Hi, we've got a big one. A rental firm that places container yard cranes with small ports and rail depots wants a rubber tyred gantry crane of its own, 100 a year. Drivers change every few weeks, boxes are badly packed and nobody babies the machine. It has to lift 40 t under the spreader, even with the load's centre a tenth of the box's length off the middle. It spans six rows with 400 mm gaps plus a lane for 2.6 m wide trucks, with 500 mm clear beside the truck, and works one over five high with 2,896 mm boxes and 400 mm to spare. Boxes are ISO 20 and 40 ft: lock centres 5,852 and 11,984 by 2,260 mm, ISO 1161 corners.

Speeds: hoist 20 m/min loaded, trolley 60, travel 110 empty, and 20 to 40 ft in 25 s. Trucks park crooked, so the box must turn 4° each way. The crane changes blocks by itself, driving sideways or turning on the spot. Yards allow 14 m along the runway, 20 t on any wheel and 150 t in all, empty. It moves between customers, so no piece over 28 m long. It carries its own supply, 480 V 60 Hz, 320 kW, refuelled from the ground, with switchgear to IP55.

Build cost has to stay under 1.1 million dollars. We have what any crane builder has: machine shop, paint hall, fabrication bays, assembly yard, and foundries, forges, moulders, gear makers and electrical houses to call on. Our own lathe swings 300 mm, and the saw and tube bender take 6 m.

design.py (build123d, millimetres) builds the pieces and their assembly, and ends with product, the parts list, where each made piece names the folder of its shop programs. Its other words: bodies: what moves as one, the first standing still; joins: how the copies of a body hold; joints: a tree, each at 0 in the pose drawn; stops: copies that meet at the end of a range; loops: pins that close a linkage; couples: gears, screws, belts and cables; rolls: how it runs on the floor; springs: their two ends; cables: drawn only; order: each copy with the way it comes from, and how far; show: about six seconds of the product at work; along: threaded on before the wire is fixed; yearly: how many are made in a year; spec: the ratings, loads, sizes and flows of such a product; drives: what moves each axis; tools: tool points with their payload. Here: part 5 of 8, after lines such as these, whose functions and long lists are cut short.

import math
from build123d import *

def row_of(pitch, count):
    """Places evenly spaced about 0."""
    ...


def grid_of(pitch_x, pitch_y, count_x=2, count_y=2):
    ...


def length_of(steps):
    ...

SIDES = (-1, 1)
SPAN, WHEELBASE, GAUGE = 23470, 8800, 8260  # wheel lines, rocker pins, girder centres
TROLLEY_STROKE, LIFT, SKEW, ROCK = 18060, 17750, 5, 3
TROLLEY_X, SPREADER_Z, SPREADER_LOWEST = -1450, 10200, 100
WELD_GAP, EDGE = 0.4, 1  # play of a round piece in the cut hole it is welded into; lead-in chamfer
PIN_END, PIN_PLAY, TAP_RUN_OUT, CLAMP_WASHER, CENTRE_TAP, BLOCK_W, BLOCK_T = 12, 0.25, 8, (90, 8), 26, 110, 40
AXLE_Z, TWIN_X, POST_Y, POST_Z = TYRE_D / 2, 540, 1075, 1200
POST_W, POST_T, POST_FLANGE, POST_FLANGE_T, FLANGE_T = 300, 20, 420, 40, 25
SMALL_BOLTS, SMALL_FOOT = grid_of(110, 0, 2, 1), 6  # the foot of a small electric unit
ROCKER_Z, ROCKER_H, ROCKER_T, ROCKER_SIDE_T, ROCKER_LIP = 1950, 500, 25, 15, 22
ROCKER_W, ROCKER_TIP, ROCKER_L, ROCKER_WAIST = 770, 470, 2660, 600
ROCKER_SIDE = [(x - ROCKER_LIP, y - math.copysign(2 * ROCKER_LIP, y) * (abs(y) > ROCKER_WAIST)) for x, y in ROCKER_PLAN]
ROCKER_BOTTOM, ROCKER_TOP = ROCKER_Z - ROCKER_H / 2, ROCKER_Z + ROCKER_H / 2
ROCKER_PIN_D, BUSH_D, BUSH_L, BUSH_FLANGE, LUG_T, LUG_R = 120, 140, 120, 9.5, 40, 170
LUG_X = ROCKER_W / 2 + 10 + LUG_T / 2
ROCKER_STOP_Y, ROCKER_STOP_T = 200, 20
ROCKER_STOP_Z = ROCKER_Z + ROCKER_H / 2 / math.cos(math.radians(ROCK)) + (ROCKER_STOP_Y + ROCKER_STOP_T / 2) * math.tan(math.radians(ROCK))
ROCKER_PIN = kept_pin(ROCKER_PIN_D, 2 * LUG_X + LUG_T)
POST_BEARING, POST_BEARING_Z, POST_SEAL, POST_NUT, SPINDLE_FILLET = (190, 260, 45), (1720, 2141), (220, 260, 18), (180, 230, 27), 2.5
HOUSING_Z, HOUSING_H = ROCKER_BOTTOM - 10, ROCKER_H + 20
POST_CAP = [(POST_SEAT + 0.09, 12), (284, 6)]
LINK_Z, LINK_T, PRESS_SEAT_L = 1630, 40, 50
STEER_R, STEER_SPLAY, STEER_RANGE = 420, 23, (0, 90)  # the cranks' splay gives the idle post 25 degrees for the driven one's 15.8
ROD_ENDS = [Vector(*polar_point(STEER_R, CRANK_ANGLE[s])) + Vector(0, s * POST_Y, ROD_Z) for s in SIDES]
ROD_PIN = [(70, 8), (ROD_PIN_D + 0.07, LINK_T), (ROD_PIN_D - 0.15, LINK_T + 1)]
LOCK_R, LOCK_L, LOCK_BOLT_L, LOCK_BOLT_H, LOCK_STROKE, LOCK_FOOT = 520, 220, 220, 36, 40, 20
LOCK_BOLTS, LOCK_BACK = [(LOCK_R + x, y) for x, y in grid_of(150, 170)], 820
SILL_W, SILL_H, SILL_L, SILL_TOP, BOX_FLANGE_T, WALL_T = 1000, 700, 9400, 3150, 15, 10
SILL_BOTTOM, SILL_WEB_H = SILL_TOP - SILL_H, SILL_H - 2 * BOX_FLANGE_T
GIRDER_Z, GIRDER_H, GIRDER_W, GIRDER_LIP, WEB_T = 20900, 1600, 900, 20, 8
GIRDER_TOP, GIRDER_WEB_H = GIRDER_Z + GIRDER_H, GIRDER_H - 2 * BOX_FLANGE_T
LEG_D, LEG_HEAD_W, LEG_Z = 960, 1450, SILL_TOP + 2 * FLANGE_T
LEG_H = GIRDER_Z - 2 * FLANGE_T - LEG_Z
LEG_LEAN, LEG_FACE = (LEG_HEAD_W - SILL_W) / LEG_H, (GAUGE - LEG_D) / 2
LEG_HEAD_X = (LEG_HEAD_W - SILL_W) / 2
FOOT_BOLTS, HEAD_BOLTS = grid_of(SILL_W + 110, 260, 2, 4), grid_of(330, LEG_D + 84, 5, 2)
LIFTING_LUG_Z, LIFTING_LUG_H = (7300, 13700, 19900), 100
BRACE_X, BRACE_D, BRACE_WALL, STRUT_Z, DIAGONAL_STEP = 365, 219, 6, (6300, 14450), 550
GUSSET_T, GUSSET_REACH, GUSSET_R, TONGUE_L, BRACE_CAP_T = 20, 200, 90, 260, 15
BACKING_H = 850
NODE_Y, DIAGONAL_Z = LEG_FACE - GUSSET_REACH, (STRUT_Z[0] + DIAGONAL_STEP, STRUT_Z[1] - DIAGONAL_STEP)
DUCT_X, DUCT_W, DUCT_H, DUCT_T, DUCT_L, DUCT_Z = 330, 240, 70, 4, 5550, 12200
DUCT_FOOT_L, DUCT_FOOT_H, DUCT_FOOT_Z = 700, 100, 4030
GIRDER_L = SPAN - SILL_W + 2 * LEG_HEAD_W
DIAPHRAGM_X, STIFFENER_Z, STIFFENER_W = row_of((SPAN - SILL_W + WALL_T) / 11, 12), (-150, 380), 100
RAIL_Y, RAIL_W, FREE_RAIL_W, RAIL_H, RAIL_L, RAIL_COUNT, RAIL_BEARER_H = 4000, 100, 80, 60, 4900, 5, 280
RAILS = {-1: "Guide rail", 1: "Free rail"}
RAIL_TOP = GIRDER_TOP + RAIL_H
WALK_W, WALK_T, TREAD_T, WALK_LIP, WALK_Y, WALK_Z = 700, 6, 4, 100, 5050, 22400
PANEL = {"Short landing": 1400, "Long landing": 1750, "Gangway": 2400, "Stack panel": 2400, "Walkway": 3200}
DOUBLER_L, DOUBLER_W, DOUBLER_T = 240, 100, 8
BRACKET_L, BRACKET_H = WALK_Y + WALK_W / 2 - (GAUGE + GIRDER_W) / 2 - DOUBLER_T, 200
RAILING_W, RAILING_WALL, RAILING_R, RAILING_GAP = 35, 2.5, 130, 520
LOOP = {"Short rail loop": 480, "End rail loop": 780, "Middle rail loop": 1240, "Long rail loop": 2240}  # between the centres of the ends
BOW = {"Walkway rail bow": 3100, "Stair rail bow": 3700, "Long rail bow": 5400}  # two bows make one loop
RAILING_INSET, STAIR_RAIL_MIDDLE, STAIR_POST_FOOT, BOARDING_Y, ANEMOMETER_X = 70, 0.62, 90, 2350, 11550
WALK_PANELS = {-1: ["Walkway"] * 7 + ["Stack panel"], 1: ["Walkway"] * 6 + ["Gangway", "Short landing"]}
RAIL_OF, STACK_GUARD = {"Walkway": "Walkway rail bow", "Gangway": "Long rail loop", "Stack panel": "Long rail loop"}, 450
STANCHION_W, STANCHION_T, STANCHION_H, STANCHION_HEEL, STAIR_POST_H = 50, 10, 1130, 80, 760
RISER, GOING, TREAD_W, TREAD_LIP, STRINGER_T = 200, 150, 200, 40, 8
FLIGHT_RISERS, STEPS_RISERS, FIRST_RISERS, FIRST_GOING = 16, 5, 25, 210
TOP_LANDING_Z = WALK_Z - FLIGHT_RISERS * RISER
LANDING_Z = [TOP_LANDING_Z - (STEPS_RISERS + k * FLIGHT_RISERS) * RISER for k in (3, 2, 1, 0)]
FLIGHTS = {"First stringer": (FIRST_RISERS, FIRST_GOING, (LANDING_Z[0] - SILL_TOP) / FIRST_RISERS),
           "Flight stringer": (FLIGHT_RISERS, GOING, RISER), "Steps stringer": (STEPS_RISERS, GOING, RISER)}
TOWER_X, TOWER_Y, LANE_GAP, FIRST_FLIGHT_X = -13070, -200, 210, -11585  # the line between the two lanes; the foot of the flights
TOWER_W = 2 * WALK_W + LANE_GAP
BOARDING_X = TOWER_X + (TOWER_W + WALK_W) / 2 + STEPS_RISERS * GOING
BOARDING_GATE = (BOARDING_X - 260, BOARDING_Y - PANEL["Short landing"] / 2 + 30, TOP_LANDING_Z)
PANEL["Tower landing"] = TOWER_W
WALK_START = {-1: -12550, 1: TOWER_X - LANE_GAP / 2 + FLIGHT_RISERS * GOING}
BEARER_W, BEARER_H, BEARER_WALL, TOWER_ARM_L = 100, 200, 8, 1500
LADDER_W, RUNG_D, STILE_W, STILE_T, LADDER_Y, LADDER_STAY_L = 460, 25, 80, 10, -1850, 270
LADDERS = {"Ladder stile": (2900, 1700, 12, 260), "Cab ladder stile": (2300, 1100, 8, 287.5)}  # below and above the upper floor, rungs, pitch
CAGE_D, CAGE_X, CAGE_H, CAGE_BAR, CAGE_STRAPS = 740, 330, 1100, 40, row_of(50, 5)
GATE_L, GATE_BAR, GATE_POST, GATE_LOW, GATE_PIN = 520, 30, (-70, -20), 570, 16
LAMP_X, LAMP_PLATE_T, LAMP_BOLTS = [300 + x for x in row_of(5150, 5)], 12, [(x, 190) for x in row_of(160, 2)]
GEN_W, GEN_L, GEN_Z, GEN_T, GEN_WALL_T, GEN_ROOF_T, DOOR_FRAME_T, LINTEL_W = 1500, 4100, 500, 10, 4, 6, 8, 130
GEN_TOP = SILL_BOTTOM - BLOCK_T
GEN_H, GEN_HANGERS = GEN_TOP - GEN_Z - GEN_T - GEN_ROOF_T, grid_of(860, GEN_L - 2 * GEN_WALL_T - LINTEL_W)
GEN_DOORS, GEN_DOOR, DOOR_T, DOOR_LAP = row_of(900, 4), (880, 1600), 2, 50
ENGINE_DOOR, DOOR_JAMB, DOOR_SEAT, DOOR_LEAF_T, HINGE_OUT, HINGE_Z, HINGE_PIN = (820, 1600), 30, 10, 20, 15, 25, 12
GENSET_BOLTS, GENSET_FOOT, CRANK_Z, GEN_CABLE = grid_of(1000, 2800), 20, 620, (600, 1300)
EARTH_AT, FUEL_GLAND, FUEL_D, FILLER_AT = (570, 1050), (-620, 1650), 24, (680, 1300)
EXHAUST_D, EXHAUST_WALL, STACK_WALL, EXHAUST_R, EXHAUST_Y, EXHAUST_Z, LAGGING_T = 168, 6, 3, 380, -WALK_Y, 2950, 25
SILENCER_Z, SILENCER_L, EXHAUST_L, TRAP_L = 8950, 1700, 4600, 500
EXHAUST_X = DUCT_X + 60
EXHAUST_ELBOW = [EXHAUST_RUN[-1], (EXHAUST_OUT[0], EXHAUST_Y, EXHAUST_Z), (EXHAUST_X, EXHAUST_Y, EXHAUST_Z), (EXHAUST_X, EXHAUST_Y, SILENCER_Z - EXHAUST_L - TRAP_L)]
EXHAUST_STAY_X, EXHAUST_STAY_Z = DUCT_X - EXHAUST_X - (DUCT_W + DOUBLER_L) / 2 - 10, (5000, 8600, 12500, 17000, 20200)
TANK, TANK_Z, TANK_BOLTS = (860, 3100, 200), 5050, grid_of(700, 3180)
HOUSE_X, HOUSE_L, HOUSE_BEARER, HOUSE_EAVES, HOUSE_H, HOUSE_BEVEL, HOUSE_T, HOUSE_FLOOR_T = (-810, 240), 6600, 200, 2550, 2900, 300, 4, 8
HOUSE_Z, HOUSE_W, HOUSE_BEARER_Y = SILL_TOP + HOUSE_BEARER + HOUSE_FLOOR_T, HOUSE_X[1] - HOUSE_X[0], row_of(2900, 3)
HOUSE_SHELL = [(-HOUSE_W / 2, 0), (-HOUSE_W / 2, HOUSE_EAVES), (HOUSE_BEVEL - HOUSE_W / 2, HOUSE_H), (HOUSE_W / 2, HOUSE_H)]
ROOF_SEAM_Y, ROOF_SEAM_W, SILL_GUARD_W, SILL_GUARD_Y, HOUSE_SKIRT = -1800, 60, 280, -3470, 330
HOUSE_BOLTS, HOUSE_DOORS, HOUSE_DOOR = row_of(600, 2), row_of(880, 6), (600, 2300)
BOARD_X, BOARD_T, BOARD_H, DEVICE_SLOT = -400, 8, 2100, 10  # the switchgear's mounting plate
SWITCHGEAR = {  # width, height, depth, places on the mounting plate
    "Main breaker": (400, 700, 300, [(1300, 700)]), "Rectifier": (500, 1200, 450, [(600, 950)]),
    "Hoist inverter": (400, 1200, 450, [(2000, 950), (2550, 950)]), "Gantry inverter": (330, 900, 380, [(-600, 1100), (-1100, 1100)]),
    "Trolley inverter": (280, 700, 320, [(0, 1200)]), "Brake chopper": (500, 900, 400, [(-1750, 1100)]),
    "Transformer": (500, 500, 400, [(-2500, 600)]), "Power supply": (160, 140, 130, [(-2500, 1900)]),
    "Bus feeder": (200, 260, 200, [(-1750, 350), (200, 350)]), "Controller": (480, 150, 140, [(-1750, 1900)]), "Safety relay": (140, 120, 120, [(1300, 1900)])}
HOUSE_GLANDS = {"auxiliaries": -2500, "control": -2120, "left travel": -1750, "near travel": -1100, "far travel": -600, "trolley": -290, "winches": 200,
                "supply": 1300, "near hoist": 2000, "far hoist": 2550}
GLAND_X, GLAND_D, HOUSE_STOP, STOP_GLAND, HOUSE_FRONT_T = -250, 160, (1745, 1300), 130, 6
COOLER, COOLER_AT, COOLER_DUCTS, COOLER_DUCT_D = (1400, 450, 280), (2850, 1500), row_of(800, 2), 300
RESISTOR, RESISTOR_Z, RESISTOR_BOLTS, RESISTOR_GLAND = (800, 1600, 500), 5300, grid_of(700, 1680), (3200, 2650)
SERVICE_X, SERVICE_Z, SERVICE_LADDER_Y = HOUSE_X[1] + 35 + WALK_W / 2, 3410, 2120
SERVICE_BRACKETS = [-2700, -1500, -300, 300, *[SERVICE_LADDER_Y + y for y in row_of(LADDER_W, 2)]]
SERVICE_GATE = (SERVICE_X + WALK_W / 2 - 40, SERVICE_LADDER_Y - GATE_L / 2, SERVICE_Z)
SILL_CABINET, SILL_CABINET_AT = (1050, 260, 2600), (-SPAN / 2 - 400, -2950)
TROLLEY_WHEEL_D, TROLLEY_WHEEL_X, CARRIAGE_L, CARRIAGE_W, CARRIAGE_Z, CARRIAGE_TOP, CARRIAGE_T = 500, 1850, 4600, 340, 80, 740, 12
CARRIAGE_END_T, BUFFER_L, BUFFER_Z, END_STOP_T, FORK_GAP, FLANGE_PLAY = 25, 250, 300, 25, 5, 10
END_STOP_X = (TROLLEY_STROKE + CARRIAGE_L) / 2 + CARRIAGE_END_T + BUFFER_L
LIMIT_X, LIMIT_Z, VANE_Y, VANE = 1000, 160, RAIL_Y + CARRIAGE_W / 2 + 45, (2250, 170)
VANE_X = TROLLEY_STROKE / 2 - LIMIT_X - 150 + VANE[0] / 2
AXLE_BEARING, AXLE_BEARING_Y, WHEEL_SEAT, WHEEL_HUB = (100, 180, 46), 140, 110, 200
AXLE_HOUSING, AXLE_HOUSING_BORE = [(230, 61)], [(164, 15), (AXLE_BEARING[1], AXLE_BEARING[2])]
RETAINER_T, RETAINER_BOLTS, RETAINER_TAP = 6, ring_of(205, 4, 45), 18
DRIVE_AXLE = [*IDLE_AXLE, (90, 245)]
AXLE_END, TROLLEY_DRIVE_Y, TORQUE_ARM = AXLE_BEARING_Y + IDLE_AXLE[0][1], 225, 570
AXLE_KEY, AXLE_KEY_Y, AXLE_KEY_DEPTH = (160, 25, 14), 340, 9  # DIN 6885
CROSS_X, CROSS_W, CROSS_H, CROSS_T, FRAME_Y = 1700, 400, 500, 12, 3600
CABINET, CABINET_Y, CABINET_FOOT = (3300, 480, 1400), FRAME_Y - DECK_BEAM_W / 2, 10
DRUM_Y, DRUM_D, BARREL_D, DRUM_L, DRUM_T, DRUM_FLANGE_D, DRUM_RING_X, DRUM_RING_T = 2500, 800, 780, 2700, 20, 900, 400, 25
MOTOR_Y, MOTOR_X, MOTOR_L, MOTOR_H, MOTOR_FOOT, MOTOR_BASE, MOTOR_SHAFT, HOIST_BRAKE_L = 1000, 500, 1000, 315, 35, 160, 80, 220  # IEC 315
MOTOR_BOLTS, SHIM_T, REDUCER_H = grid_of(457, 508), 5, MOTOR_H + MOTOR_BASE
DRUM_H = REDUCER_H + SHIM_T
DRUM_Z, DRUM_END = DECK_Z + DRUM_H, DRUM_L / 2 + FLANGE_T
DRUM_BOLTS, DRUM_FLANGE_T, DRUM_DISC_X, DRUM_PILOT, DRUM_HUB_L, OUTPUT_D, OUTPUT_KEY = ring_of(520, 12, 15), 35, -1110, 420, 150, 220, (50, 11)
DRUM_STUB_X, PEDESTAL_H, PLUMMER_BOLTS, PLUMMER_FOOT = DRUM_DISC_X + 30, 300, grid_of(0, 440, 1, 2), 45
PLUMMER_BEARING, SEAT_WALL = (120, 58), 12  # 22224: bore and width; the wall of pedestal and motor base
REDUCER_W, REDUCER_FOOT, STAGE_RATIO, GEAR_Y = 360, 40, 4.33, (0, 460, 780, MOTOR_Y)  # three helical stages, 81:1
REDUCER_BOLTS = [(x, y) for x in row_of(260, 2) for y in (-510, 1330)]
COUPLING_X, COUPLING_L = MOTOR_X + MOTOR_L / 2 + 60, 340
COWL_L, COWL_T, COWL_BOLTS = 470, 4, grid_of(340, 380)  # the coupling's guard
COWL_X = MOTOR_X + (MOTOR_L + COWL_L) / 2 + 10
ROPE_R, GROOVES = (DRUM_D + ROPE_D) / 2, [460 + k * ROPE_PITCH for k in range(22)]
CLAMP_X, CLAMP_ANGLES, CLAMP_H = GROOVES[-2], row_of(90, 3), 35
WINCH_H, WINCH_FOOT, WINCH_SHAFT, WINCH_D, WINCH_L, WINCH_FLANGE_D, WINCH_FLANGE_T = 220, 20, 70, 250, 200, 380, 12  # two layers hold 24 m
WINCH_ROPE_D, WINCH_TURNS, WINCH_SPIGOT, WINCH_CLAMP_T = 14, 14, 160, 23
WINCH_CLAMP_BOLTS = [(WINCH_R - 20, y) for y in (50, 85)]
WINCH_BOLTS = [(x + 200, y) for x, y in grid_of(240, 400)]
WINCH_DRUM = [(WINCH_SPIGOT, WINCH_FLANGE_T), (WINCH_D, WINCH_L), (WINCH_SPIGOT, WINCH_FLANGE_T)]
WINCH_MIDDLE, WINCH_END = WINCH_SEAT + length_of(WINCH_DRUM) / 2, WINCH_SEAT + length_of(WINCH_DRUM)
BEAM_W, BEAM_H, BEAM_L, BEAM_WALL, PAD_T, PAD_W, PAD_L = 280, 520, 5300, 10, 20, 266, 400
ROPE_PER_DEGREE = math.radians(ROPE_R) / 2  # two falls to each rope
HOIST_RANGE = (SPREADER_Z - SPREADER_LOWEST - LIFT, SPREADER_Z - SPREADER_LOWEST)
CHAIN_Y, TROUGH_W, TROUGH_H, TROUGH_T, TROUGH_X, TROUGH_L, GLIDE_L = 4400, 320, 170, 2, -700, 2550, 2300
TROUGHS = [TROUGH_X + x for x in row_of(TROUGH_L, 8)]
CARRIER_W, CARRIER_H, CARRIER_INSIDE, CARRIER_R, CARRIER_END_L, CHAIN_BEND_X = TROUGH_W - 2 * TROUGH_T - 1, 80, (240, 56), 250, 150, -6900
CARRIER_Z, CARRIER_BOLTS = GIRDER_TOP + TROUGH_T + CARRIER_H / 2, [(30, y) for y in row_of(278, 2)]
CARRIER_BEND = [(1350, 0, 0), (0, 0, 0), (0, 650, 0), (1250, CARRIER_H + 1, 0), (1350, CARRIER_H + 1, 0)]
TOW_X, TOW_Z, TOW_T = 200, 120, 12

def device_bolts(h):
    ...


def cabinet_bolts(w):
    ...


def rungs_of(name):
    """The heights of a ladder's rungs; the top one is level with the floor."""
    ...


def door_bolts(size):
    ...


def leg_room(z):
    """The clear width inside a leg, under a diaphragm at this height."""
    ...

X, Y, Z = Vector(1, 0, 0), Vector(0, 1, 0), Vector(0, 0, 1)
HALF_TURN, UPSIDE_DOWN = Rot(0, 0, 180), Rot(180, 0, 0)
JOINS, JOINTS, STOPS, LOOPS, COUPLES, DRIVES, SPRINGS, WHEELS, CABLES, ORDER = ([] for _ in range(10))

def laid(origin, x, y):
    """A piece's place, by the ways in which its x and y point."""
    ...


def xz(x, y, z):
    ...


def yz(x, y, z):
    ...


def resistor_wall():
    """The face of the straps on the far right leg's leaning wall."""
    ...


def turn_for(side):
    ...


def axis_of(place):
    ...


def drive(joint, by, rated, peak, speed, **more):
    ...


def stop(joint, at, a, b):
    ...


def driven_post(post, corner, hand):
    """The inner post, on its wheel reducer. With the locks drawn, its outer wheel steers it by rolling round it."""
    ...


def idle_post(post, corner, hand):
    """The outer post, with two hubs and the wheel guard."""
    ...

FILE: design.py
def bogie(unit, corner, hand):
    """Rocker, two posts with their locks, and the track rod. Its y points away from the middle of the crane, and hand is the way outboard."""
    rocker = unit.aside()
    posts = driven, idle = unit.aside(Pos(0, -POST_Y), f"{corner} steering"), unit.aside(Pos(0, POST_Y), f"{corner} idle post")
    plates = driven_post(driven, corner, hand), idle_post(idle, corner, hand)
    unit.mount(driven, f"{corner} driven post")
    unit.mount(idle, idle.body, Y)
    unit.hinge(idle.body, unit.body, (0, POST_Y, ROCKER_Z), Z * hand)
    ends = [Vector(hand * p.X, p.Y, p.Z) for p in ROD_ENDS]
    rod, along = unit.aside(body=f"{corner} track rod"), (ends[1] - ends[0]).normalized()
    bar = rod.put("Track rod", laid((ends[0] + ends[1]) / 2, along, Z.cross(along)))
    rod.put("Rod bush", *[Pos(end - Z * LINK_T / 2) for end in ends], press=bar)
    pins = [Pos(end.X, end.Y, LINK_Z + LINK_T / 2 + ROD_PIN[0][1]) * UPSIDE_DOWN for end in ends]
    for pin, post, plate in zip(pins, posts, plates):
        unit.put("Rod pin", pin, far=200, body=post.body, press=plate)
    unit.mount(rod, rod.body, -Z, 80)
    for pin, post in zip(pins, posts):
        unit.clamp(pin * Pos(0, 0, length_of(ROD_PIN)), body=post.body, come=[Z * -80])
    unit.hinge(rod.body, driven.body, ends[0], Z)
    unit.loop(rod.body, idle.body, ends[1])

    floor = rocker.put("Rocker bottom", Pos(0, 0, ROCKER_BOTTOM + ROCKER_T / 2))
    sides = rocker.put("Rocker side", *[turn_for(s) * Pos(0, 0, ROCKER_Z) for s in SIDES], weld=floor)
    rocker.put("Rocker end", *[xz(0, s * (ROCKER_SIDE[-1][1] + ROCKER_SIDE_T / 2 + 1.2), ROCKER_Z) for s in SIDES], weld=floor)
    top = rocker.put("Rocker top", Pos(0, 0, ROCKER_TOP - ROCKER_T / 2), weld=sides)
    boss = rocker.put("Rocker boss", yz(-ROCKER_W / 2, 0, ROCKER_Z), come=X, far=1000, weld=sides)
    housings = rocker.put("Post housing", *[Pos(0, s * POST_Y, HOUSING_Z) for s in SIDES], weld=floor + top)
    locks, bolts = [f"{corner} lock", f"{corner} idle lock"], []
    for s, lock, housing, plate in zip(SIDES, locks, housings, plates):
        rocker.put("Rocker bush", turn_for(s) * yz(ROCKER_W / 2 - BUSH_L, 0, ROCKER_Z), come=X * s, press=boss)
        for way, z in zip(SIDES, POST_BEARING_Z):
            rocker.put("Post bearing cup", laid((0, s * POST_Y, z), X, Y * -way), come=Z * way, press=[housing])
        seat = Pos(0, s * POST_Y, ROCKER_BOTTOM) * Rot(0, 0, -90 * s)
        actuator, bolt = rocker.step([rocker.copy("Lock actuator", seat), rocker.copy("Lock bolt", seat, lock)], -Z)
        rocker.bolts("M20x45", seat * Pos(0, 0, -LOCK_FOOT) * UPSIDE_DOWN, LOCK_BOLTS)
        unit.joint(lock, "slide", unit.body, lock, (0, s * (POST_Y - LOCK_R), LINK_Z), Y * -s, range=[0, LOCK_STROKE])
        stop(lock, 0, bolt, *plate)
        stop(lock, LOCK_STROKE, bolt, actuator)
        drive(lock, [actuator, bolt], 8000, 12000, 10, brake=False)
        bolts.append(bolt)
    unit.hinge(driven.body, unit.body, (0, -POST_Y, ROCKER_Z), Z * hand, range=list(STEER_RANGE), after=dict.fromkeys(locks, LOCK_STROKE), holds_by=[bolts[0], *plates[0]])
    for angle in STEER_RANGE:
        stop(driven.body, angle, bolts[0], *plates[0])
    unit.mount(rocker, unit.body, far=900)
    for s, post, housing in zip(SIDES, posts, housings):
        unit.put("Post bearing cone", Pos(0, s * POST_Y, POST_BEARING_Z[1]) * UPSIDE_DOWN, body=post.body)
        unit.put("Post nut", Pos(0, s * POST_Y, POST_BEARING_Z[1]), body=post.body)
        unit.put("Post cap", Pos(0, s * POST_Y, HOUSING_Z + HOUSING_H - POST_CAP[0][1]), press=[housing])
    return top[0]


def sill_beam(side, hand):
    """A sill on its two bogies. Its x points outward."""
    beam, middle, stops = side.aside(), SILL_BOTTOM + SILL_H / 2, {}
    floor = beam.put("Sill flange", Pos(0, 0, SILL_BOTTOM + BOX_FLANGE_T / 2))
    webs = beam.put("Sill web", *[yz(s * (SILL_W - WALL_T) / 2, 0, middle) for s in SIDES], weld=floor)
    beam.put("Sill diaphragm", *[xz(0, y, middle) for y in [0] + [(s * GAUGE + u * (LEG_D - WALL_T)) / 2 for s in SIDES for u in SIDES]], far=900, weld=webs)
    beam.put("Sill end", *[xz(0, s * (SILL_L / 2 - 2 * WALL_T), middle) for s in SIDES], far=900, weld=webs)
    top = beam.put("Sill flange", Pos(0, 0, SILL_TOP - BOX_FLANGE_T / 2), weld=webs)
    beam.put("Foot flange", *[Pos(0, s * GAUGE / 2, SILL_TOP + FLANGE_T / 2) for s in SIDES], weld=top)
    for s in SIDES:
        end = beam.view(turn_for(s) * Pos(0, WHEELBASE / 2))
        lugs = end.put("Rocker lug", *[laid((u * LUG_X, 0, ROCKER_Z), Y, -Z) for u in SIDES], come=-Z, weld=floor)
        stops[s] = end.put("Rocker stop", *[xz(0, u * ROCKER_STOP_Y, (SILL_BOTTOM + ROCKER_STOP_Z) / 2) for u in SIDES], come=-Z, far=800, weld=floor + lugs)
    for s in SIDES:
        place = turn_for(s) * Pos(0, WHEELBASE / 2)
        corner = ("near " if side.at(0, s)[1] < 0 else "far ") + hand
        unit = side.aside(place, f"{corner} rocker")
        cover = bogie(unit, corner, s)
        unit.hinge(unit.body, "portal", (0, 0, ROCKER_Z), X, range=[-ROCK, ROCK], holds_by="load")
        for u, plate in zip(SIDES, stops[s]):
            stop(unit.body, u * ROCK, cover, plate)
        side.mount(unit, f"{corner} bogie")
    side.mount(beam, f"{hand} sill")
    for s in SIDES:
        side.view(turn_for(s)).pin("Rocker pin", ROCKER_PIN, laid((0, WHEELBASE / 2, ROCKER_Z), Y, -Z))
    return {"sill floor": floor, "sill web": webs[1:], "sill top": top}


def leg(unit, toward, nodes, duct):
    """A leg; toward is the way to the other leg of its side frame."""
    outer_x, up = lambda z: SILL_W / 2 + LEG_LEAN * (z - LEG_Z), Vector(LEG_LEAN, 0, 1).normalized()
    middle, out = LEG_Z + LEG_H / 2, Y.cross(up)
    inner = unit.put("Leg inner wall", yz((WALL_T - SILL_W) / 2, 0, middle))
    sides = unit.put("Leg side", *[xz(0, s * (LEG_D - WALL_T) / 2, LEG_Z) for s in (toward, -toward)], come=X, weld=inner)
    diaphragms = {}
    for piece, z in zip(("Lower leg diaphragm", "Upper leg diaphragm"), STRUT_Z):
        diaphragms[z] = unit.put(piece, Pos(WALL_T + (leg_room(z) - SILL_W) / 2, 0, z), come=X, far=1600, weld=sides + inner)
    nearest = min(STRUT_Z, key=lambda z: abs(z - nodes[-1]))
    unit.put("Gusset backing", yz(BRACE_X - GUSSET_T, 0, nearest + math.copysign(BACKING_H + WALL_T, nodes[-1] - nearest) / 2), come=X, far=1600, weld=sides + diaphragms[nearest])
    outer = unit.put("Leg outer wall", laid((outer_x(middle) - WALL_T / 2, 0, middle), Y, up), come=X, weld=sides)
    unit.put("Foot flange", Pos(0, 0, LEG_Z - FLANGE_T / 2), come=-Z, weld=sides + inner + outer)
    unit.put("Head flange", Pos(LEG_HEAD_X, 0, LEG_Z + LEG_H + FLANGE_T / 2), weld=sides + inner + outer)
    unit.put("Lifting lug", *[laid(Vector(outer_x(z), 0, z) + out * (LIFTING_LUG_H + 0.01), up, out) for z in LIFTING_LUG_Z], come=X, weld=outer)
    unit.put("Lifting lug", laid((-SILL_W / 2 - LIFTING_LUG_H, 0, LIFTING_LUG_Z[-1]), Z, -X), come=-X, weld=inner)
    unit.put("Gusset", *[laid((BRACE_X - GUSSET_T, toward * (LEG_D / 2 + GUSSET_REACH), z), Z, Y * toward) for z in nodes], come=Y * toward, weld=sides[:1])
    if duct:
        unit.put("Cable duct", *[laid((DUCT_X, -toward * LEG_D / 2, DUCT_Z + z), X, Y * -toward) for z in row_of(DUCT_L + 10, 3)], come=Y * -toward, weld=sides[1:])
    return {"inner": inner, "outer": outer, "front": sides[:1], "back": sides[1:]}


def brace(side, piece, a, b, name):
    """A tube with an eye at each end, pinned to two gussets."""
    along, half = (b - a).normalized(), (b - a).length / 2
    unit, tubes = side.aside(Plane((a + b) / 2, x_dir=X, z_dir=along).location), []
    for s in SIDES:
        tubes = unit.put(piece, Pos(0, 0, s * (half - TONGUE_L - BRACE_CAP_T) / 2), come=Z * s, weld=tubes)
        cap = unit.put("Brace cap", Pos(0, 0, s * (half - TONGUE_L - BRACE_CAP_T / 2)), come=Z * s, weld=tubes)
        unit.put("Brace tongue", laid((0, 0, s * half), Y, Z * s), come=Z * s, weld=cap)
    side.mount(unit, name, X, 1500)
    side.put("Brace bolt", *[yz(*(p + X * GUSSET_T / 2)) for p in (a, b)], come=X)
    side.put("Nut M48", *[yz(*(p - X * 1.5 * GUSSET_T)) * UPSIDE_DOWN for p in (a, b)], come=-X, far=100)


def side_frame(crane, s):
    """Sill, bogies, legs and braces of one side."""
    hand = "left" if s < 0 else "right"
    side, legs = crane.aside(turn_for(s) * Pos(SPAN / 2)), {}
    sill = sill_beam(side, hand)
    for end, u, diagonal in (("near", -s, DIAGONAL_Z[1]), ("far", s, DIAGONAL_Z[0])):
        unit = side.aside(Pos(0, u * GAUGE / 2))
        legs[end] = leg(unit, -u, (*STRUT_Z, diagonal), (end, hand) != ("far", "left"))
        if (end, hand) == ("near", "left"):
            unit.put("Duct foot", Pos(DUCT_X, LEG_D / 2 + DUCT_FOOT_H, DUCT_FOOT_Z) * HALF_TURN, come=Y, weld=legs[end]["back"])
        side.mount(unit, f"{end} {hand} leg")
        side.flange_bolts(Pos(0, u * GAUGE / 2, SILL_TOP + FLANGE_T), FOOT_BOLTS)
    for name, z in zip(("lower", "upper"), STRUT_Z):
        brace(side, "Strut tube", Vector(BRACE_X, -NODE_Y, z), Vector(BRACE_X, NODE_Y, z), f"{name} {hand} strut")
    brace(side, "Diagonal tube", Vector(BRACE_X, s * NODE_Y, DIAGONAL_Z[0]), Vector(BRACE_X, -s * NODE_Y, DIAGONAL_Z[1]), f"{hand} diagonal")
    crane.mount(side, f"{hand} side frame", X * s)
    return {**sill, **legs}


def railing(unit, piece, middle, along, out, host, post="Stanchion", up=Z, doublers=False, lift=200):
    """Two posts and a loop of hand rail and knee rail."""
    length = LOOP.get(piece) or BOW[piece]
    pitch, height = 2 * min(0.28 * length, length / 2 - RAILING_R - STANCHION_T), STANCHION_H if post == "Stanchion" else STAIR_POST_H
    middle, posts = Vector(middle) + up * DOUBLER_T * doublers, []
    for foot in [middle + along * u for u in row_of(pitch, 2)]:
        base = unit.put("Doubler", laid(foot - out * 55 - up * DOUBLER_T / 2, out, along), far=200, weld=host) if doublers else host
        posts += unit.put(post, laid(foot, out, up), come=up, far=200, weld=base)
    top, way_in = middle + up * height, [out * -25, up * lift]
    if piece in LOOP:
        return unit.put(piece, laid(top, along, up), come=way_in, weld=posts)
    bow = unit.put(piece, laid(top, -along, up), come=way_in, weld=posts[:1])
    return unit.put(piece, laid(top, along, up), come=way_in, weld=posts[1:] + bow)


def platform(unit, piece, middle, along, host, sides=(), ends=(), come=Z):
    """A folded panel, lips down, with railings toward the given sides and ends."""
    panel = unit.put(piece, laid(middle, Z.cross(along), Z), come=come, far=300, weld=host)
    for out in sides:
        railing(unit, RAIL_OF.get(piece, "Middle rail loop"), Vector(middle) + out * (WALK_W / 2 - RAILING_INSET), along, out, panel)
    for out in ends:
        railing(unit, "Short rail loop", Vector(middle) + out * (PANEL[piece] / 2 - RAILING_INSET), Z.cross(along), out, panel)
    return panel


def flight(unit, piece, foot, along, hosts, rail, sides=SIDES):
    """Two stringers with their treads and railings, from the edge of a floor upward."""
    risers, going, riser = FLIGHTS[piece]
    stairs, slope = unit.aside(laid(foot, along, Z.cross(along))), Vector(going, 0, riser).normalized()
    stringers = [stairs.put(piece, xz(0, s * (WALK_W - STRINGER_T) / 2, 0), weld=hosts)[0] for s in SIDES]
    normal = slope.cross(Y)
    stairs.put("Tread", *[xz(k * going, 0, k * riser) * Rot(0, 0, 180) for k in range(1, risers)], come=normal, weld=stringers)
    middle = Vector(going, 0, riser) * risers * STAIR_RAIL_MIDDLE - normal * STAIR_POST_FOOT
    for s in sides:
        railing(stairs, rail, middle + Y * s * WALK_W / 2, slope, Y * s, [stringers[s > 0]], "Stair post", normal)
    unit.mount(stairs, stringers[0].lower().replace("stringer-", "run "), far=400)
    return stringers


def chain_end(unit, face):
    unit.put("Energy chain end", face, come=axis_of(face))
    unit.bolts("M8x16", face * Pos(0, 0, SMALL_FOOT), CARRIER_BOLTS)


def energy_chain(unit, top):
    """The trough on the far girder, with the chain's fixed end and its bend."""
    floor = GIRDER_TOP + TROUGH_T
    troughs = {x: unit.put("Chain trough", laid((x, 0, GIRDER_TOP), Y, -Z), weld=top)[0] for x in TROUGHS}
    under = lambda middle, length: [trough for x, trough in troughs.items() if abs(x - middle) < (TROUGH_L + length) / 2]
    for x in [TOW_X + (k + 0.5) * GLIDE_L for k in range(4)]:
        unit.put("Glide bridge", yz(x, 0, floor + CARRIER_H), weld=under(x, GLIDE_L))
    unit.put("Chain anchor", Pos(0, 0, floor + TOW_T / 2), weld=under(0, 0))
    chain_end(unit, Pos(0, 0, floor + TOW_T))
    unit.put("Energy chain bend", xz(CHAIN_BEND_X, 0, CARRIER_Z), body="chain bend")
    unit.joint("chain bend", "slide", "portal", "chain bend", (CHAIN_BEND_X + (CARRIER_R + CARRIER_BEND[0][0]) / 2, 0, CARRIER_Z), X, range=[(s * TROLLEY_STROKE / 2 - TROLLEY_X) / 2 for s in SIDES], lifts_off=True)


def girder(crane, s, stair_head):
    """A box girder with its rail, stops, walkway and floodlights."""
    end = "near" if s < 0 else "far"
    unit, middle, out = crane.aside(Pos(0, s * GAUGE / 2)), GIRDER_Z + GIRDER_H / 2, Y * s
    floor = unit.put("Girder flange", Pos(0, 0, GIRDER_Z + BOX_FLANGE_T / 2))
    diaphragms, webs = unit.put("Girder diaphragm", *[laid((x, 0, middle), out, Z) for x in DIAPHRAGM_X], weld=floor), []
    track, stops = s * (RAIL_Y - GAUGE / 2), []
    bearer = unit.put("Rail bearer", xz(0, track, GIRDER_TOP - BOX_FLANGE_T - RAIL_BEARER_H / 2), weld=diaphragms)
    for u, name in ((-s, "inner"), (s, "outer")):
        panel = unit.aside()
        webs += panel.put("Girder web", xz(0, u * (GIRDER_W - WEB_T) / 2, middle), weld=floor + diaphragms)
        panel.put("Web stiffener", *[Pos(0, u * (GIRDER_W - 2 * WEB_T - STIFFENER_W) / 2, middle + z) for z in STIFFENER_Z], come=Y * -u, weld=webs[-1:])
        unit.mount(panel, f"{end} {name} web", Y * u, 600)
    unit.put("Girder end", *[yz(u * (GIRDER_L / 2 - 2 * WEB_T), 0, middle) for u in SIDES], far=1800, weld=webs)
    top = unit.put("Girder flange", Pos(0, 0, GIRDER_TOP - BOX_FLANGE_T / 2), weld=webs + bearer)
    heads = [Pos(u * (SPAN / 2 + LEG_HEAD_X), 0, GIRDER_Z - FLANGE_T) for u in SIDES]
    unit.put("Head flange", *[head * Pos(0, 0, FLANGE_T / 2) for head in heads], come=-Z, weld=floor)
    rails = [unit.put(RAILS[s], yz(x, track, RAIL_TOP - RAIL_H / 2), weld=top) for x in row_of(RAIL_L, RAIL_COUNT)]
    for u, rail in zip(SIDES, (rails[0], rails[-1])):
        pads = unit.put("Doubler", *[Pos(u * END_STOP_X, track + y, GIRDER_TOP + DOUBLER_T / 2) for y in row_of(RAIL_W + DOUBLER_W + 20, 2)], weld=top)
        stops += unit.put("End stop", yz(u * (END_STOP_X + END_STOP_T / 2), track, RAIL_TOP), weld=pads + rail)
        unit.put("End stop rib", laid((u * (END_STOP_X + END_STOP_T), track, RAIL_TOP), X * u, Z), weld=rail + stops[-1:])
        if s < 0:
            unit.put("Limit vane", xz(u * VANE_X, GAUGE / 2 - VANE_Y, GIRDER_TOP + VANE[1] / 2), weld=top)
        railing(unit, "End rail loop", (u * (GIRDER_L / 2 - RAILING_INSET), 0, GIRDER_TOP), Y, X * u, top, doublers=True)
    x, walk, verge = WALK_START[s], s * (WALK_Y - GAUGE / 2), s * (GIRDER_W / 2 + GIRDER_LIP - RAILING_INSET)

    def bracket(spot):
        doubler = unit.put("Doubler", laid((spot, s * (GIRDER_W + DOUBLER_T) / 2, WALK_Z - WALK_T - BRACKET_H / 2), Z, X), come=out, weld=webs[1:])
        return unit.put("Walkway bracket", laid((spot, s * (GIRDER_W / 2 + DOUBLER_T), WALK_Z - WALK_T), out, Z), come=out, weld=doubler)[0]

    if s > 0:
        energy_chain(unit.view(Pos(0, CHAIN_Y - GAUGE / 2)), top)
        stair_head.append(bracket(x + WALL_T / 2))
        railing(unit, "Middle rail loop", ((x - GIRDER_L / 2) / 2, verge, GIRDER_TOP), X, out, top, doublers=True)
    for k, piece in enumerate(WALK_PANELS[s], 1):
        centre, rail = x + PANEL[piece] / 2, RAIL_OF.get(piece, "Middle rail loop")
        brackets = [bracket(centre + u) for u in row_of(0.6 * PANEL[piece], 2)]
        panel = unit.put(piece, laid((centre, walk, WALK_Z - WALK_T), Y, -Z), weld=brackets)
        railing(unit, rail, (centre, walk + s * (WALK_W / 2 - RAILING_INSET), WALK_Z), X, out, panel)
        if k == 1 and s < 0:
            railing(unit, "Short rail loop", (x + RAILING_INSET, walk + RAILING_W, WALK_Z), Y, -X, panel)
        if k == len(WALK_PANELS[s]):
            railing(unit, "Short rail loop", (x + PANEL[piece] - (STACK_GUARD if s < 0 else RAILING_INSET), walk - s * RAILING_W, WALK_Z), Y, X, panel)
        for fitting, spot in [("Floodlight", spot) for spot in LAMP_X] + [("Anemometer", ANEMOMETER_X)] * (s < 0):
            if x < spot < x + PANEL[piece]:
                face = laid((spot, walk + s * (WALK_W / 2 + LAMP_PLATE_T), WALK_Z + 10), X * -s, Z)
                unit.put("Lamp plate", face * Pos(0, 0, -LAMP_PLATE_T / 2), come=out, weld=panel)
                unit.put(fitting, face, come=out)
                unit.bolts("M12x25", face * Pos(0, 0, LAMP_PLATE_T), LAMP_BOLTS)
        x += PANEL[piece]
    crane.mount(unit, f"{end} girder")
    for head in heads:
        crane.flange_bolts(Pos(0, s * GAUGE / 2) * head, HEAD_BOLTS)
    return stops


def stair_tower(crane, left, stair_head):
    """Ladder, seven flights and their landings, on the far left leg."""
    outer, inner = (TOWER_X + s * (WALK_W + LANE_GAP) / 2 for s in SIDES)
    head = TOWER_Y + PANEL["Gangway"]
    near, far = TOWER_Y - WALK_W / 2, head + WALK_W / 2

    def bearer(piece, x, reach, z):
        level = z - WALK_LIP - BEARER_H / 2
        arm = crane.put("Tower arm", yz(x + (TOWER_ARM_L - BEARER_W) / 2 - 20, LEG_FACE - BEARER_W / 2, level), come=-X, far=1500, weld=left["far"]["front"])
        return crane.put(piece, xz(x, (LEG_FACE - BEARER_W + reach) / 2, level), come=-X, weld=arm)

    wall, edge = -(SPAN + SILL_W) / 2, -(SPAN + SILL_W) / 2 - WALL_T - TREAD_W
    step = crane.put("Tread", xz(edge + TREAD_W / 2, LADDER_Y, SILL_TOP) * Rot(0, 0, 180), weld=left["sill top"])
    stays = [crane.put("Ladder stay", *[xz(wall - LADDER_STAY_L / 2, LADDER_Y - s * (LADDER_W + STILE_T + GUSSET_T) / 2, SILL_TOP - SILL_H / 2 + z) for z in row_of(460, 2)],
                       come=-X, weld=left["sill web"]) for s in SIDES]
    ladder(crane, "Ladder stile", (edge - STILE_W / 2, LADDER_Y, SILL_TOP), -X, [step + pair for pair in stays], "ground ladder", 2)
    middle = FIRST_FLIGHT_X + (WALK_W - PANEL["Long landing"]) / 2
    below = platform(crane, "Long landing", (middle, far, LANDING_Z[0]), X, bearer("Short bearer", inner - BEARER_W, head, LANDING_Z[0]), [Y], [X, -X])
    flight(crane, "First stringer", (FIRST_FLIGHT_X, head - FIRST_RISERS * FIRST_GOING, SILL_TOP), Y, below + left["sill top"], "Long rail bow")
    for k in (1, 2):
        z = LANDING_Z[k]
        beam = bearer("Tower bearer", TOWER_X, TOWER_Y - WALK_W, z)
        front = platform(crane, "Tower landing", (TOWER_X, near, z), X, beam, [-Y], [X, -X])
        if k == 1:
            flight(crane, "Flight stringer", (inner, head, LANDING_Z[0]), -Y, below + front, "Stair rail bow")
        else:
            back = platform(crane, "Tower landing", (TOWER_X, far, z), X, beam, [Y], [X, -X])
            flight(crane, "Flight stringer", (outer, TOWER_Y, LANDING_Z[1]), Y, below + back, "Stair rail bow")
            platform(crane, "Gangway", (inner, (near + far) / 2, z), Y, front + back, [X, -X])
        below = front
    back = platform(crane, "Tower landing", (TOWER_X, far, LANDING_Z[3]), X, bearer("Short bearer", TOWER_X, head, LANDING_Z[3]), ends=[-X])
    railing(crane, "Short rail loop", (inner, head + RAILING_INSET, LANDING_Z[3]), X, -Y, back)
    flight(crane, "Flight stringer", (outer, TOWER_Y, LANDING_Z[2]), Y, below + back, "Stair rail bow")
    steps = flight(crane, "Steps stringer", (TOWER_X + TOWER_W / 2, far, LANDING_Z[3]), X, back, "Middle rail loop")
    boarding = platform(crane, "Short landing", (BOARDING_X, BOARDING_Y, TOP_LANDING_Z), Y, steps, [X], [Y])
    gate(crane, "boarding gate", BOARDING_GATE, X, boarding)
    railing(crane, "Short rail loop", (BOARDING_GATE[0] - RAILING_W - 5, BOARDING_GATE[1] + 300, TOP_LANDING_Z), Y, -X, boarding)
    arm = crane.put("Tower arm", yz(outer + (TOWER_ARM_L - WALK_W) / 2 - 20, LEG_FACE + LEG_D + BEARER_W / 2, TOP_LANDING_Z - WALK_LIP - BEARER_H / 2), come=Y, weld=left["far"]["back"])
    top = platform(crane, "Long landing", (outer, head + WALK_W + STEPS_RISERS * GOING + PANEL["Long landing"] / 2, TOP_LANDING_Z), Y, arm, [-X], [Y])
    railing(crane, "End rail loop", (outer + WALK_W / 2 - RAILING_INSET, WALK_Y - 850, TOP_LANDING_Z), Y, X, top)
    flight(crane, "Steps stringer", (outer, head + WALK_W, LANDING_Z[3]), Y, back + top, "Middle rail loop")
    railing(crane, "End rail loop", (inner - 90, head + WALK_W - RAILING_INSET, LANDING_Z[3]), X, Y, back)
    flight(crane, "Flight stringer", (outer + WALK_W / 2, WALK_Y, TOP_LANDING_Z), X, top + stair_head, "Stair rail bow", [1])
    stand_cabinet(crane, "Sill cabinet", SILL_CABINET[0], Pos(*SILL_CABINET_AT, SILL_TOP) * Rot(0, 0, -90), left["sill top"], -X)


def ladder(unit, piece, top, out, hosts, name, tiers):
    """Two stiles with their rungs, about the top rung; out points to the climber, and the cage has so many tiers."""
    rig, head = unit.aside(laid(top, out, Z.cross(out))), LADDERS[piece][1]
    stiles = [rig.put(piece, xz(0, s * LADDER_W / 2, 0), weld=host)[0] for s, host in zip(SIDES, hosts)]
    rig.put("Ladder rung", *[xz(0, 0, z) for z in rungs_of(piece)], come=Y, weld=stiles)
    if tiers:
        middle = Pos(CAGE_X, 0, head - tiers * CAGE_H / 2)
        hoops = rig.put("Cage hoop", *[middle * Pos(0, 0, z) for z in row_of(CAGE_H / 2 - 5, 2 * tiers + 1)], come=X, weld=stiles)
        for k, z in enumerate(row_of(CAGE_H, tiers)):
            rig.put("Cage strap", *[middle * Rot(0, 0, angle) * yz((CAGE_D + TREAD_T) / 2, 0, z) for angle in CAGE_STRAPS], far=tiers * CAGE_H, weld=hoops[2 * k:2 * k + 3])
    unit.mount(rig, name, out, 100)


def gate(unit, name, hinge, along, floor):
    """A self-closing gate, which opens to the left of along."""
    place = laid(hinge, along, Z.cross(along))
    swing(unit, name, unit.step([unit.copy("Gate post", place, weld=floor), unit.copy("Gate leaf", place, name)], [along * 40, Z * 200]), Vector(hinge) + Z * GATE_LOW, Z)


def swing(unit, name, pair, at, axis):
    """The joint of a gate or door: pair is its fixed and its moving part."""
    unit.hinge(name, unit.body, at, axis, range=[0, 90], holds_by=pair[::-1])
    for angle in (0, 90):
        stop(name, angle, *pair[::-1])


def stand_cabinet(unit, piece, width, floor, host, come=Z):
    unit.put("Cabinet pad", *[floor * Pos(x, y, PAD_T / 2) for x, y in cabinet_bolts(width)], weld=host)
    unit.put(piece, floor * Pos(0, 0, PAD_T), come=come)
    unit.bolts("M16x30", floor * Pos(0, 0, PAD_T + CABINET_FOOT), cabinet_bolts(width))


def small_unit(unit, piece, face, host=()):
    """A stop button or a switch; on a host it gets a tapped pad."""
    if host:
        unit.put("Switch pad", face * Pos(0, 0, DOUBLER_T / 2), come=axis_of(face), far=100, weld=host)
        face = face * Pos(0, 0, DOUBLER_T)
    unit.put(piece, face, come=axis_of(face), far=200)
    unit.bolts("M6x12", face * Pos(0, 0, SMALL_FOOT), SMALL_BOLTS)


def hang_doors(unit, piece, size, places, wall, host):
    for k, x in enumerate(places, 1):
        door, name = unit.view(wall * Pos(x)), f"{piece.lower()} {k}"
        swing(door, name, door.step([door.copy(piece + " frame", weld=host), door.copy(piece, body=name)]), (-size[0] / 2 - HINGE_OUT, 0, HINGE_Z), -Y)


def generator(side, right):
    """The diesel set in its housing under the right sill, with tanks and exhaust."""
    unit, floor_z = side.aside(), GEN_Z + GEN_T
    middle = floor_z + GEN_H / 2
    floor = unit.put("Generator floor", Pos(0, 0, GEN_Z + GEN_T / 2))
    ends = [unit.put(piece, xz(0, s * (GEN_L - GEN_WALL_T) / 2, middle), weld=floor)[0] for s, piece in zip(SIDES, ("Generator end", "Generator intake"))]
    walls = [unit.put(piece, yz(s * (GEN_W - DOOR_FRAME_T) / 2, 0, middle), come=X * s, weld=floor + ends)[0] for s, piece in zip(SIDES, ("Generator side", "Generator front"))]
    for s, end in zip(SIDES, ends):
        unit.put("Generator lintel", Pos(0, s * GEN_HANGERS[-1][1], GEN_TOP - GEN_ROOF_T - FLANGE_T / 2), weld=[end, *walls])
        small_unit(unit, "Fuel filler", laid((FILLER_AT[0], s * GEN_L / 2, FILLER_AT[1]), Z, X * s), [end])
    genset = unit.step([unit.copy(piece, Pos(0, 0, floor_z)) for piece in ("Genset skid", "Diesel engine", "Alternator", "Radiator")], far=2000)
    unit.through_bolts("M16x50", Pos(0, 0, floor_z + GENSET_FOOT), GENSET_BOLTS, GENSET_FOOT + GEN_T)
    unit.put("Cabinet pad", Pos(*EARTH_AT, floor_z + PAD_T / 2), far=2000, weld=floor)
    unit.bolts("M16x16", Pos(0, 0, floor_z + PAD_T), [EARTH_AT])
    roof = unit.put("Generator roof", Pos(0, 0, GEN_TOP - GEN_ROOF_T / 2))
    unit.put("Large grommet", Pos(*GEN_CABLE, GEN_TOP), press=roof)
    unit.put("Small grommet", *[Pos(FUEL_GLAND[0], s * FUEL_GLAND[1], GEN_TOP) for s in SIDES], press=roof)
    side.put("Tapped block", *[Pos(x, y, GEN_TOP + BLOCK_T / 2) for x, y in GEN_HANGERS], come=-Z, weld=right["sill floor"])
    side.mount(unit, "generator", X)
    side.bolts("M24x70", Pos(0, 0, GEN_TOP - GEN_ROOF_T - FLANGE_T) * UPSIDE_DOWN, GEN_HANGERS)
    back = HALF_TURN * yz(GEN_W / 2, 0, middle)
    side.put("Generator door", *[back * Pos(x, 0, DOOR_T / 2) for x in GEN_DOORS], come=-X)
    side.bolts("M8x12", back * Pos(0, 0, DOOR_T), [(x + u, v) for x in GEN_DOORS for u, v in door_bolts(GEN_DOOR)])
    hang_doors(side, "Engine door", ENGINE_DOOR, GEN_DOORS, yz(GEN_W / 2, 0, middle), walls[1:])
    for s, end in zip(SIDES, ("near", "far")):
        wall = laid((-SILL_W / 2 - GUSSET_T, s * GAUGE / 2, TANK_Z), -Y, Z)
        side.put("Tank strap", *[wall * Pos(0, v, -GUSSET_T / 2) for u, v in TANK_BOLTS if u > 0], come=-X, weld=right[end]["inner"])
        side.put("Fuel tank", wall, come=-X)
        side.bolts("M16x30", wall * Pos(0, 0, CABINET_FOOT), TANK_BOLTS)
    # It is welded to the free end of the generating set's own bellows, which is drawn as a rigid stub
    pipe = side.put("Exhaust run", come=[Z * 400, X * -1000], weld=genset[1:2])
    pipe = pipe + side.put("Exhaust elbow", come=-Y, far=2000, weld=pipe)
    side.put("Exhaust lagging", come="wound", tie=pipe)
    z = EXHAUST_ELBOW[-1][2]
    pipe, z = side.put("Condensate trap", Pos(EXHAUST_X, EXHAUST_Y, z), weld=pipe[1:]), z + TRAP_L
    stays = []
    for level in EXHAUST_STAY_Z:
        doubler = side.put("Doubler", xz(EXHAUST_X + EXHAUST_STAY_X, -(GAUGE + LEG_D + DOUBLER_T) / 2, level), come=-Y, weld=right["near"]["back"])
        stays += side.put("Exhaust stay", Pos(EXHAUST_X, EXHAUST_Y, level), come=-Y, weld=doubler)
    pipe = pipe + side.put("Exhaust collar", Pos(EXHAUST_X, EXHAUST_Y, EXHAUST_STAY_Z[0] + (GUSSET_T + WALL_T) / 2), weld=stays[:1])
    for k in range(4):
        pipe, z = side.put("Exhaust pipe", Pos(EXHAUST_X, EXHAUST_Y, z + EXHAUST_L / 2), far=GIRDER_TOP - z, weld=pipe), z + EXHAUST_L
        if k == 0:
            pipe, z = side.put("Silencer", Pos(EXHAUST_X, EXHAUST_Y, z), come=-Y, weld=pipe), z + SILENCER_L
    side.put("Rain cap", Pos(EXHAUST_X, EXHAUST_Y, z), weld=pipe)

def electrical_house(side, right):
    """Switchgear on a mounting plate, in a house on the right sill."""
    centre = Pos(sum(HOUSE_X) / 2, 0, HOUSE_Z)
    unit = side.aside(centre)
    floor = unit.put("House floor", Pos(0, 0, -HOUSE_FLOOR_T / 2))
    unit.put("Large grommet", *[Pos(GLAND_X, y) for y in HOUSE_GLANDS.values()], press=floor)
    unit.put("House bearer", *[yz(0, y, -HOUSE_FLOOR_T - HOUSE_BEARER / 2) for y in HOUSE_BEARER_Y], come=-Z, weld=right["sill top"])
    unit.bolts("M12x20", Pos(), [(x, y) for x in HOUSE_BOLTS for y in HOUSE_BEARER_Y])
    plate = unit.put("Mounting plate", yz(BOARD_X - BOARD_T / 2, 0, 0), weld=floor)
    shell = unit.put("House shell", xz(0, 0, 0), come=-X, far=1200, weld=floor)
    gables = [unit.put("House gable", xz(0, s * (HOUSE_L + HOUSE_T) / 2, 0), come=Y * s, weld=floor + shell + plate)[0] for s in SIDES]
    for piece, (_, h, _, places) in SWITCHGEAR.items():
        unit.put(piece, *[yz(BOARD_X, y, z) for y, z in places], come=X, far=1200)
    unit.bolts("M8x16", yz(BOARD_X + SMALL_FOOT, 0, 0), [(y, z + v) for _, h, _, places in SWITCHGEAR.values() for y, z in places for _, v in device_bolts(h)])
    front, face = yz(HOUSE_W / 2, 0, (HOUSE_H - HOUSE_T / 2) / 2), yz(HOUSE_W / 2, 0, 0)
    wall = unit.put("House front", front * Pos(0, 0, -HOUSE_FRONT_T / 2), come=X, weld=floor + shell + gables)
    unit.put("Middle grommet", face * Pos(*RESISTOR_GLAND), come=X, press=wall)
    unit.put("Small grommet", face * Pos(HOUSE_STOP[0], HOUSE_STOP[1] - STOP_GLAND), come=X, press=wall)
    small_unit(unit, "Stop button", face * Pos(*HOUSE_STOP) * Rot(0, 0, 90), wall)
    stand_cabinet(unit.view(face * Pos(*COOLER_AT) * Rot(0, 0, 90)), "Air conditioner", COOLER[0], Pos(), wall)
    hang_doors(unit, "House door", HOUSE_DOOR, HOUSE_DOORS, front, wall)
    unit.put("Drip strip", Pos(-(HOUSE_W + HOUSE_T + 25) / 2, 0, HOUSE_EAVES - 20), come=-X, weld=shell)
    eaves, ridge = (Vector(x, ROOF_SEAM_Y, z) for x, z in HOUSE_SHELL[1:3])
    unit.put("Roof seam", laid((eaves + ridge) / 2, ridge - eaves, Y) * Pos(0, 0, (HOUSE_T + WALL_T) / 2), weld=shell)
    side.view(centre).mount(unit, "electrical house", -X)
    side.view(centre).put("House skirt", *[yz(-(HOUSE_W + HOUSE_T) / 2, y, -HOUSE_FLOOR_T - HOUSE_SKIRT / 2) for y in row_of(HOUSE_L / 2 + WELD_GAP, 2)], come=-X, weld=floor)
    side.put("Sill guard", yz(RAILING_INSET - SILL_W / 2, SILL_GUARD_Y, SILL_TOP + STANCHION_H / 2), come=-X, weld=right["sill top"])
    leg_wall = side.view(resistor_wall())
    leg_wall.put("Tank strap", *[Pos(0, v, -GUSSET_T / 2) for u, v in RESISTOR_BOLTS if u > 0], weld=right["far"]["outer"])
    leg_wall.put("Brake resistor")
    leg_wall.bolts("M16x30", Pos(0, 0, CABINET_FOOT), RESISTOR_BOLTS)


def service_walkway(side, right):
    """Along the doors of the house, with a ladder from the ground."""
    verge = SERVICE_X + WALK_W / 2 - RAILING_INSET
    brackets = side.put("Service bracket", *[xz(0, y, 0) for y in SERVICE_BRACKETS], come=X, weld=right["sill web"])
    for s, hosts in zip(SIDES, (brackets[:3], brackets[3:])):
        panel = platform(side, "Walkway", (SERVICE_X, s * PANEL["Walkway"] / 2, SERVICE_Z), Y, hosts, [X] * (s < 0), come=[Z * 110, X * 1000])
        railing(side, "Short rail loop", (SERVICE_X, s * (PANEL["Walkway"] - RAILING_INSET), SERVICE_Z), X, Y * s, panel, lift=800)
    ladder(side, "Ladder stile", (SERVICE_X + (WALK_W + STILE_W) / 2, SERVICE_LADDER_Y, SERVICE_Z), X, [[bracket, *panel] for bracket in brackets[-2:]], "service ladder", 2)
    gate(side, "service gate", SERVICE_GATE, Y, panel)
    for piece, y in (("End rail loop", 440), ("End rail loop", 1320), ("Short rail loop", 2770)):
        railing(side, piece, (verge, y, SERVICE_Z), Y, X, panel)


def end_carriage(unit, side):
    """The weldment that runs on one rail."""
    top = unit.put("Carriage top", Pos(0, 0, CARRIAGE_TOP - CARRIAGE_T / 2))
    webs = unit.put("Carriage web", *[xz(0, s * (CARRIAGE_W - CARRIAGE_T) / 2, 0) for s in SIDES], come=-Z, weld=top)
    unit.put("Tapped block", xz(TORQUE_ARM - TROLLEY_WHEEL_X, side * (CARRIAGE_T + (BLOCK_T - CARRIAGE_W) / 2), TROLLEY_WHEEL_D / 2), come=-Z, weld=[webs[side < 0]])
    unit.put("Carriage floor", Pos(0, 0, CARRIAGE_Z - CARRIAGE_T / 2), come=-Z, weld=webs)
    for s, web in zip(SIDES, webs):
        if side < 0:
            small_unit(unit, "Magnetic switch", xz(s * LIMIT_X, -CARRIAGE_W / 2, LIMIT_Z), webs[:1])
        unit.put("Carriage end", yz(s * (CARRIAGE_L + CARRIAGE_END_T) / 2, 0, 0), come=X * s, weld=top + webs)
        y = s * (AXLE_BEARING_Y - AXLE_HOUSING_BORE[0][1])
        unit.put("Axle housing", *[laid((u * TROLLEY_WHEEL_X, y, TROLLEY_WHEEL_D / 2), X, Z * -s) for u in SIDES], come=Y * s, weld=[web])
    if side > 0:
        tow = Pos(TOW_X, CHAIN_Y - RAIL_Y, TOW_Z)
        unit.put("Tow plate", tow * Pos(0, 0, TOW_T / 2), come=Y, weld=webs[1:])
        chain_end(unit, tow * UPSIDE_DOWN)
        COUPLES.append({"follows": "chain bend", "drive": "trolley", "ratio": 0.5, "cable": True})
    return top


def running_gear(unit, side, stops):
    """Wheels, bearings, gearmotor and buffers of one end carriage."""
    end = "near" if side < 0 else "far"
    for k, (u, piece) in enumerate(zip(SIDES, ("Drive axle", "Idle axle"))):
        name, centre = f"{end} trolley {piece.lower()}", Vector(u * TROLLEY_WHEEL_X, 0, TROLLEY_WHEEL_D / 2)
        inward = unit.view(laid(centre, X, Z * side), name)
        wheel = inward.put("Trolley wheel", come=Y * -side)
        axle = inward.put(piece, Pos(0, 0, -AXLE_END), press=wheel)
        for s in SIDES:
            seat = laid(centre + Y * s * AXLE_BEARING_Y, X, Z * -s)
            unit.step([unit.copy("Axle bearing outer", seat), unit.copy("Axle bearing inner", seat, name, press=axle)], Y * s)
            unit.put("Bearing retainer", seat * Pos(0, 0, AXLE_BEARING[2] + RETAINER_T / 2), come=Y * s)
            unit.bolts("M8x20", seat * Pos(0, 0, AXLE_BEARING[2] + RETAINER_T), RETAINER_BOLTS)
        unit.hinge(name, "trolley", centre, Y)
        rail = f"{RAILS[side]}-{round((TROLLEY_X + centre.X) / RAIL_L + (RAIL_COUNT + 1) / 2)}"
        COUPLES.append({"follows": name, "drive": "trolley", "between": [wheel[0], rail], "friction": True})
        if piece == "Drive axle":
            inward.put("Axle key", laid((DRIVE_AXLE[-1][0] / 2 - AXLE_KEY_DEPTH, 0, AXLE_KEY_Y), -Z, Y), come=X, far=100)
            seat = Pos(0, 0, TROLLEY_DRIVE_Y)
            gearmotor = inward.step([inward.copy("Trolley gearmotor", seat, "trolley"), inward.copy("Hollow shaft", seat)])
            inward.bolts("M24x100", seat * Pos(0, 0, 5), [(TORQUE_ARM, 0)], "trolley")
        buffer = unit.put("Buffer", turn_for(u) * yz(CARRIAGE_L / 2 + CARRIAGE_END_T, 0, BUFFER_Z), come=X * u)
        stop("trolley", u * TROLLEY_STROKE / 2 - TROLLEY_X, buffer[0], stops[k])
    return gearmotor


def hoist(unit, end, deck):
    """Drum, reducer, coupling and motor, about the drum's axis."""
    name, rotor = f"{end} drum", f"{end} hoist rotor"
    unit.put("Pedestal", xz(-CROSS_X, 0, PEDESTAL_H / 2 - DRUM_H), weld=deck)
    unit.put("Motor base", *[xz(MOTOR_X + x, MOTOR_Y, MOTOR_BASE / 2 - DRUM_H) for x, y in MOTOR_BOLTS if y > 0], weld=deck)
    feet = ((CROSS_X, 0, 0, REDUCER_BOLTS), (-CROSS_X, 0, PEDESTAL_H, PLUMMER_BOLTS), (MOTOR_X, MOTOR_Y, MOTOR_BASE, MOTOR_BOLTS))
    unit.put("Shim pack", *[Pos(x + u, y + v, z - DRUM_H) for x, y, z, bolts in feet for u, v in bolts])
    drum, sleeves = unit.aside(body=name), {}
    shell = drum.put("Drum shell", yz(0, 0, 0))
    for s in SIDES:
        drum.put("Drum ring", yz(s * DRUM_RING_X, 0, 0), come=X * s, far=1200, weld=shell)
        sleeves[s] = drum.put("Grooved sleeve", turn_for(s) * yz(0, 0, 0), come=X * s, far=1200, weld=shell)
    discs = drum.put("Drum inner disc", yz(DRUM_DISC_X, 0, 0), come=-X, weld=shell)
    stub = drum.put("Drum stub", yz(DRUM_STUB_X, 0, 0) * UPSIDE_DOWN, come=-X, weld=discs)
    drum.put("Drum end disc", yz(FLANGE_T / 2 - DRUM_END, 0, 0), come=-X, weld=shell + stub)
    drum.put("Drum drive disc", yz(DRUM_END - FLANGE_T / 2, 0, 0), come=X, weld=shell)
    hub = drum.put("Barrel coupling", Pos(DRUM_END), come=X)
    drum.bolts("M24x60", yz(DRUM_END + DRUM_FLANGE_T, 0, 0), DRUM_BOLTS)
    bodies = [name, f"{end} hoist third shaft", f"{end} hoist second shaft", rotor]
    shafts = [drum.copy(piece, Pos(CROSS_X, y), body) for piece, y, body in zip(("Reducer output", "Reducer third shaft", "Reducer second shaft", "Reducer input"), GEAR_Y, bodies)]
    drum.step([drum.copy("Hoist reducer", Pos(CROSS_X), "trolley"), *shafts], X)
    JOINS.append([shafts[0], *hub, "press"])
    drum.step([drum.copy("Plummer block", Pos(-CROSS_X), "trolley"), drum.copy("Plummer bearing", Pos(-CROSS_X), press=stub)], -X)
    coupling = drum.put("Hoist coupling", Pos(COUPLING_X, MOTOR_Y), come=-X, body=rotor, press=shafts[-1:])
    unit.mount(drum, f"{end} hoist", far=1500)
    unit.bolts("M24x100", Pos(CROSS_X, 0, REDUCER_FOOT - REDUCER_H), REDUCER_BOLTS)
    unit.through_bolts("M20x90", Pos(-CROSS_X, 0, PEDESTAL_H + PLUMMER_FOOT - REDUCER_H), PLUMMER_BOLTS, PLUMMER_FOOT + SHIM_T + SEAT_WALL, True)
    seat = Pos(MOTOR_X, MOTOR_Y)
    motor = unit.step([unit.copy("Hoist motor", seat), unit.copy("Hoist rotor", seat, rotor, press=coupling), unit.copy("Hoist brake", seat * Pos(-MOTOR_L / 2))], [X * -200, Z * 1500])
    unit.through_bolts("M24x80", seat * Pos(0, 0, MOTOR_FOOT - MOTOR_H), MOTOR_BOLTS, MOTOR_FOOT + SHIM_T + SEAT_WALL, True)
    hood = []
    for s in SIDES:
        hood = unit.put("Coupling guard", laid((COWL_X, MOTOR_Y, -DRUM_H), Y * s, Z), far=900, weld=hood)
    unit.bolts("M6x10", Pos(COWL_X, MOTOR_Y, COWL_T - DRUM_H), COWL_BOLTS)
    for s in SIDES:
        unit.put("Rope winding", turn_for(s) * yz(0, 0, 0), come="wound", body=name, linked=sleeves[s])
    for angle in CLAMP_ANGLES:
        barrel_top = unit.view(Rot(angle, 0, 0) * Pos(0, 0, ROPE_R), name)
        barrel_top.put("Rope clamp", *[laid((s * CLAMP_X, 0, 0), Z, Y) for s in SIDES], far=200)
        barrel_top.bolts("M20x80", Pos(0, 0, CLAMP_H), grid_of(2 * CLAMP_X, 0, 2, 1))
    for k, (body, y) in enumerate(zip(bodies, GEAR_Y)):
        unit.hinge(body, "trolley", (CROSS_X, y, 0), X, **({} if k else {"range": [v / ROPE_PER_DEGREE for v in HOIST_RANGE]}))
        if k:
            COUPLES.append({"follows": body, "drive": bodies[k - 1], "ratio": -STAGE_RATIO, "between": [shafts[k], shafts[k - 1]], "unit": True})
    return shell[0], motor[:2]


def winch(unit, name, deck):
    """An auxiliary winch, about its foot."""
    unit.put("Winch base", Pos(0, 0, -PAD_T / 2), weld=deck)
    axis = laid((0, 0, WINCH_H), Z, Y)
    gearmotor = unit.step([unit.copy("Winch gearmotor"), unit.copy("Winch shaft", axis, name)])
    unit.bolts("M16x40", Pos(0, 0, WINCH_FOOT), WINCH_BOLTS)
    drum, face = unit.aside(axis * Pos(0, 0, WINCH_MIDDLE), name), length_of(WINCH_DRUM) / 2
    core = drum.put("Winch drum", Pos(0, 0, -face))
    for s in SIDES:
        drum.put("Winch flange", Pos(0, 0, s * (face - WINCH_FLANGE_T / 2)), come=Z * s, weld=core)
    drum.put("Winch winding", come="wound", linked=core)
    drum.put("Winch rope clamp", Pos(0, 0, face))
    drum.bolts("M12x35", Pos(0, 0, face + WINCH_CLAMP_T), WINCH_CLAMP_BOLTS)
    unit.mount(drum, f"{name} drum", -X, 300)
    unit.clamp(axis * Pos(0, 0, WINCH_END), body=name)
    unit.hinge(name, "trolley", (0, 0, WINCH_H), X)
    drive(name, gearmotor, 3800, 6800, 425)
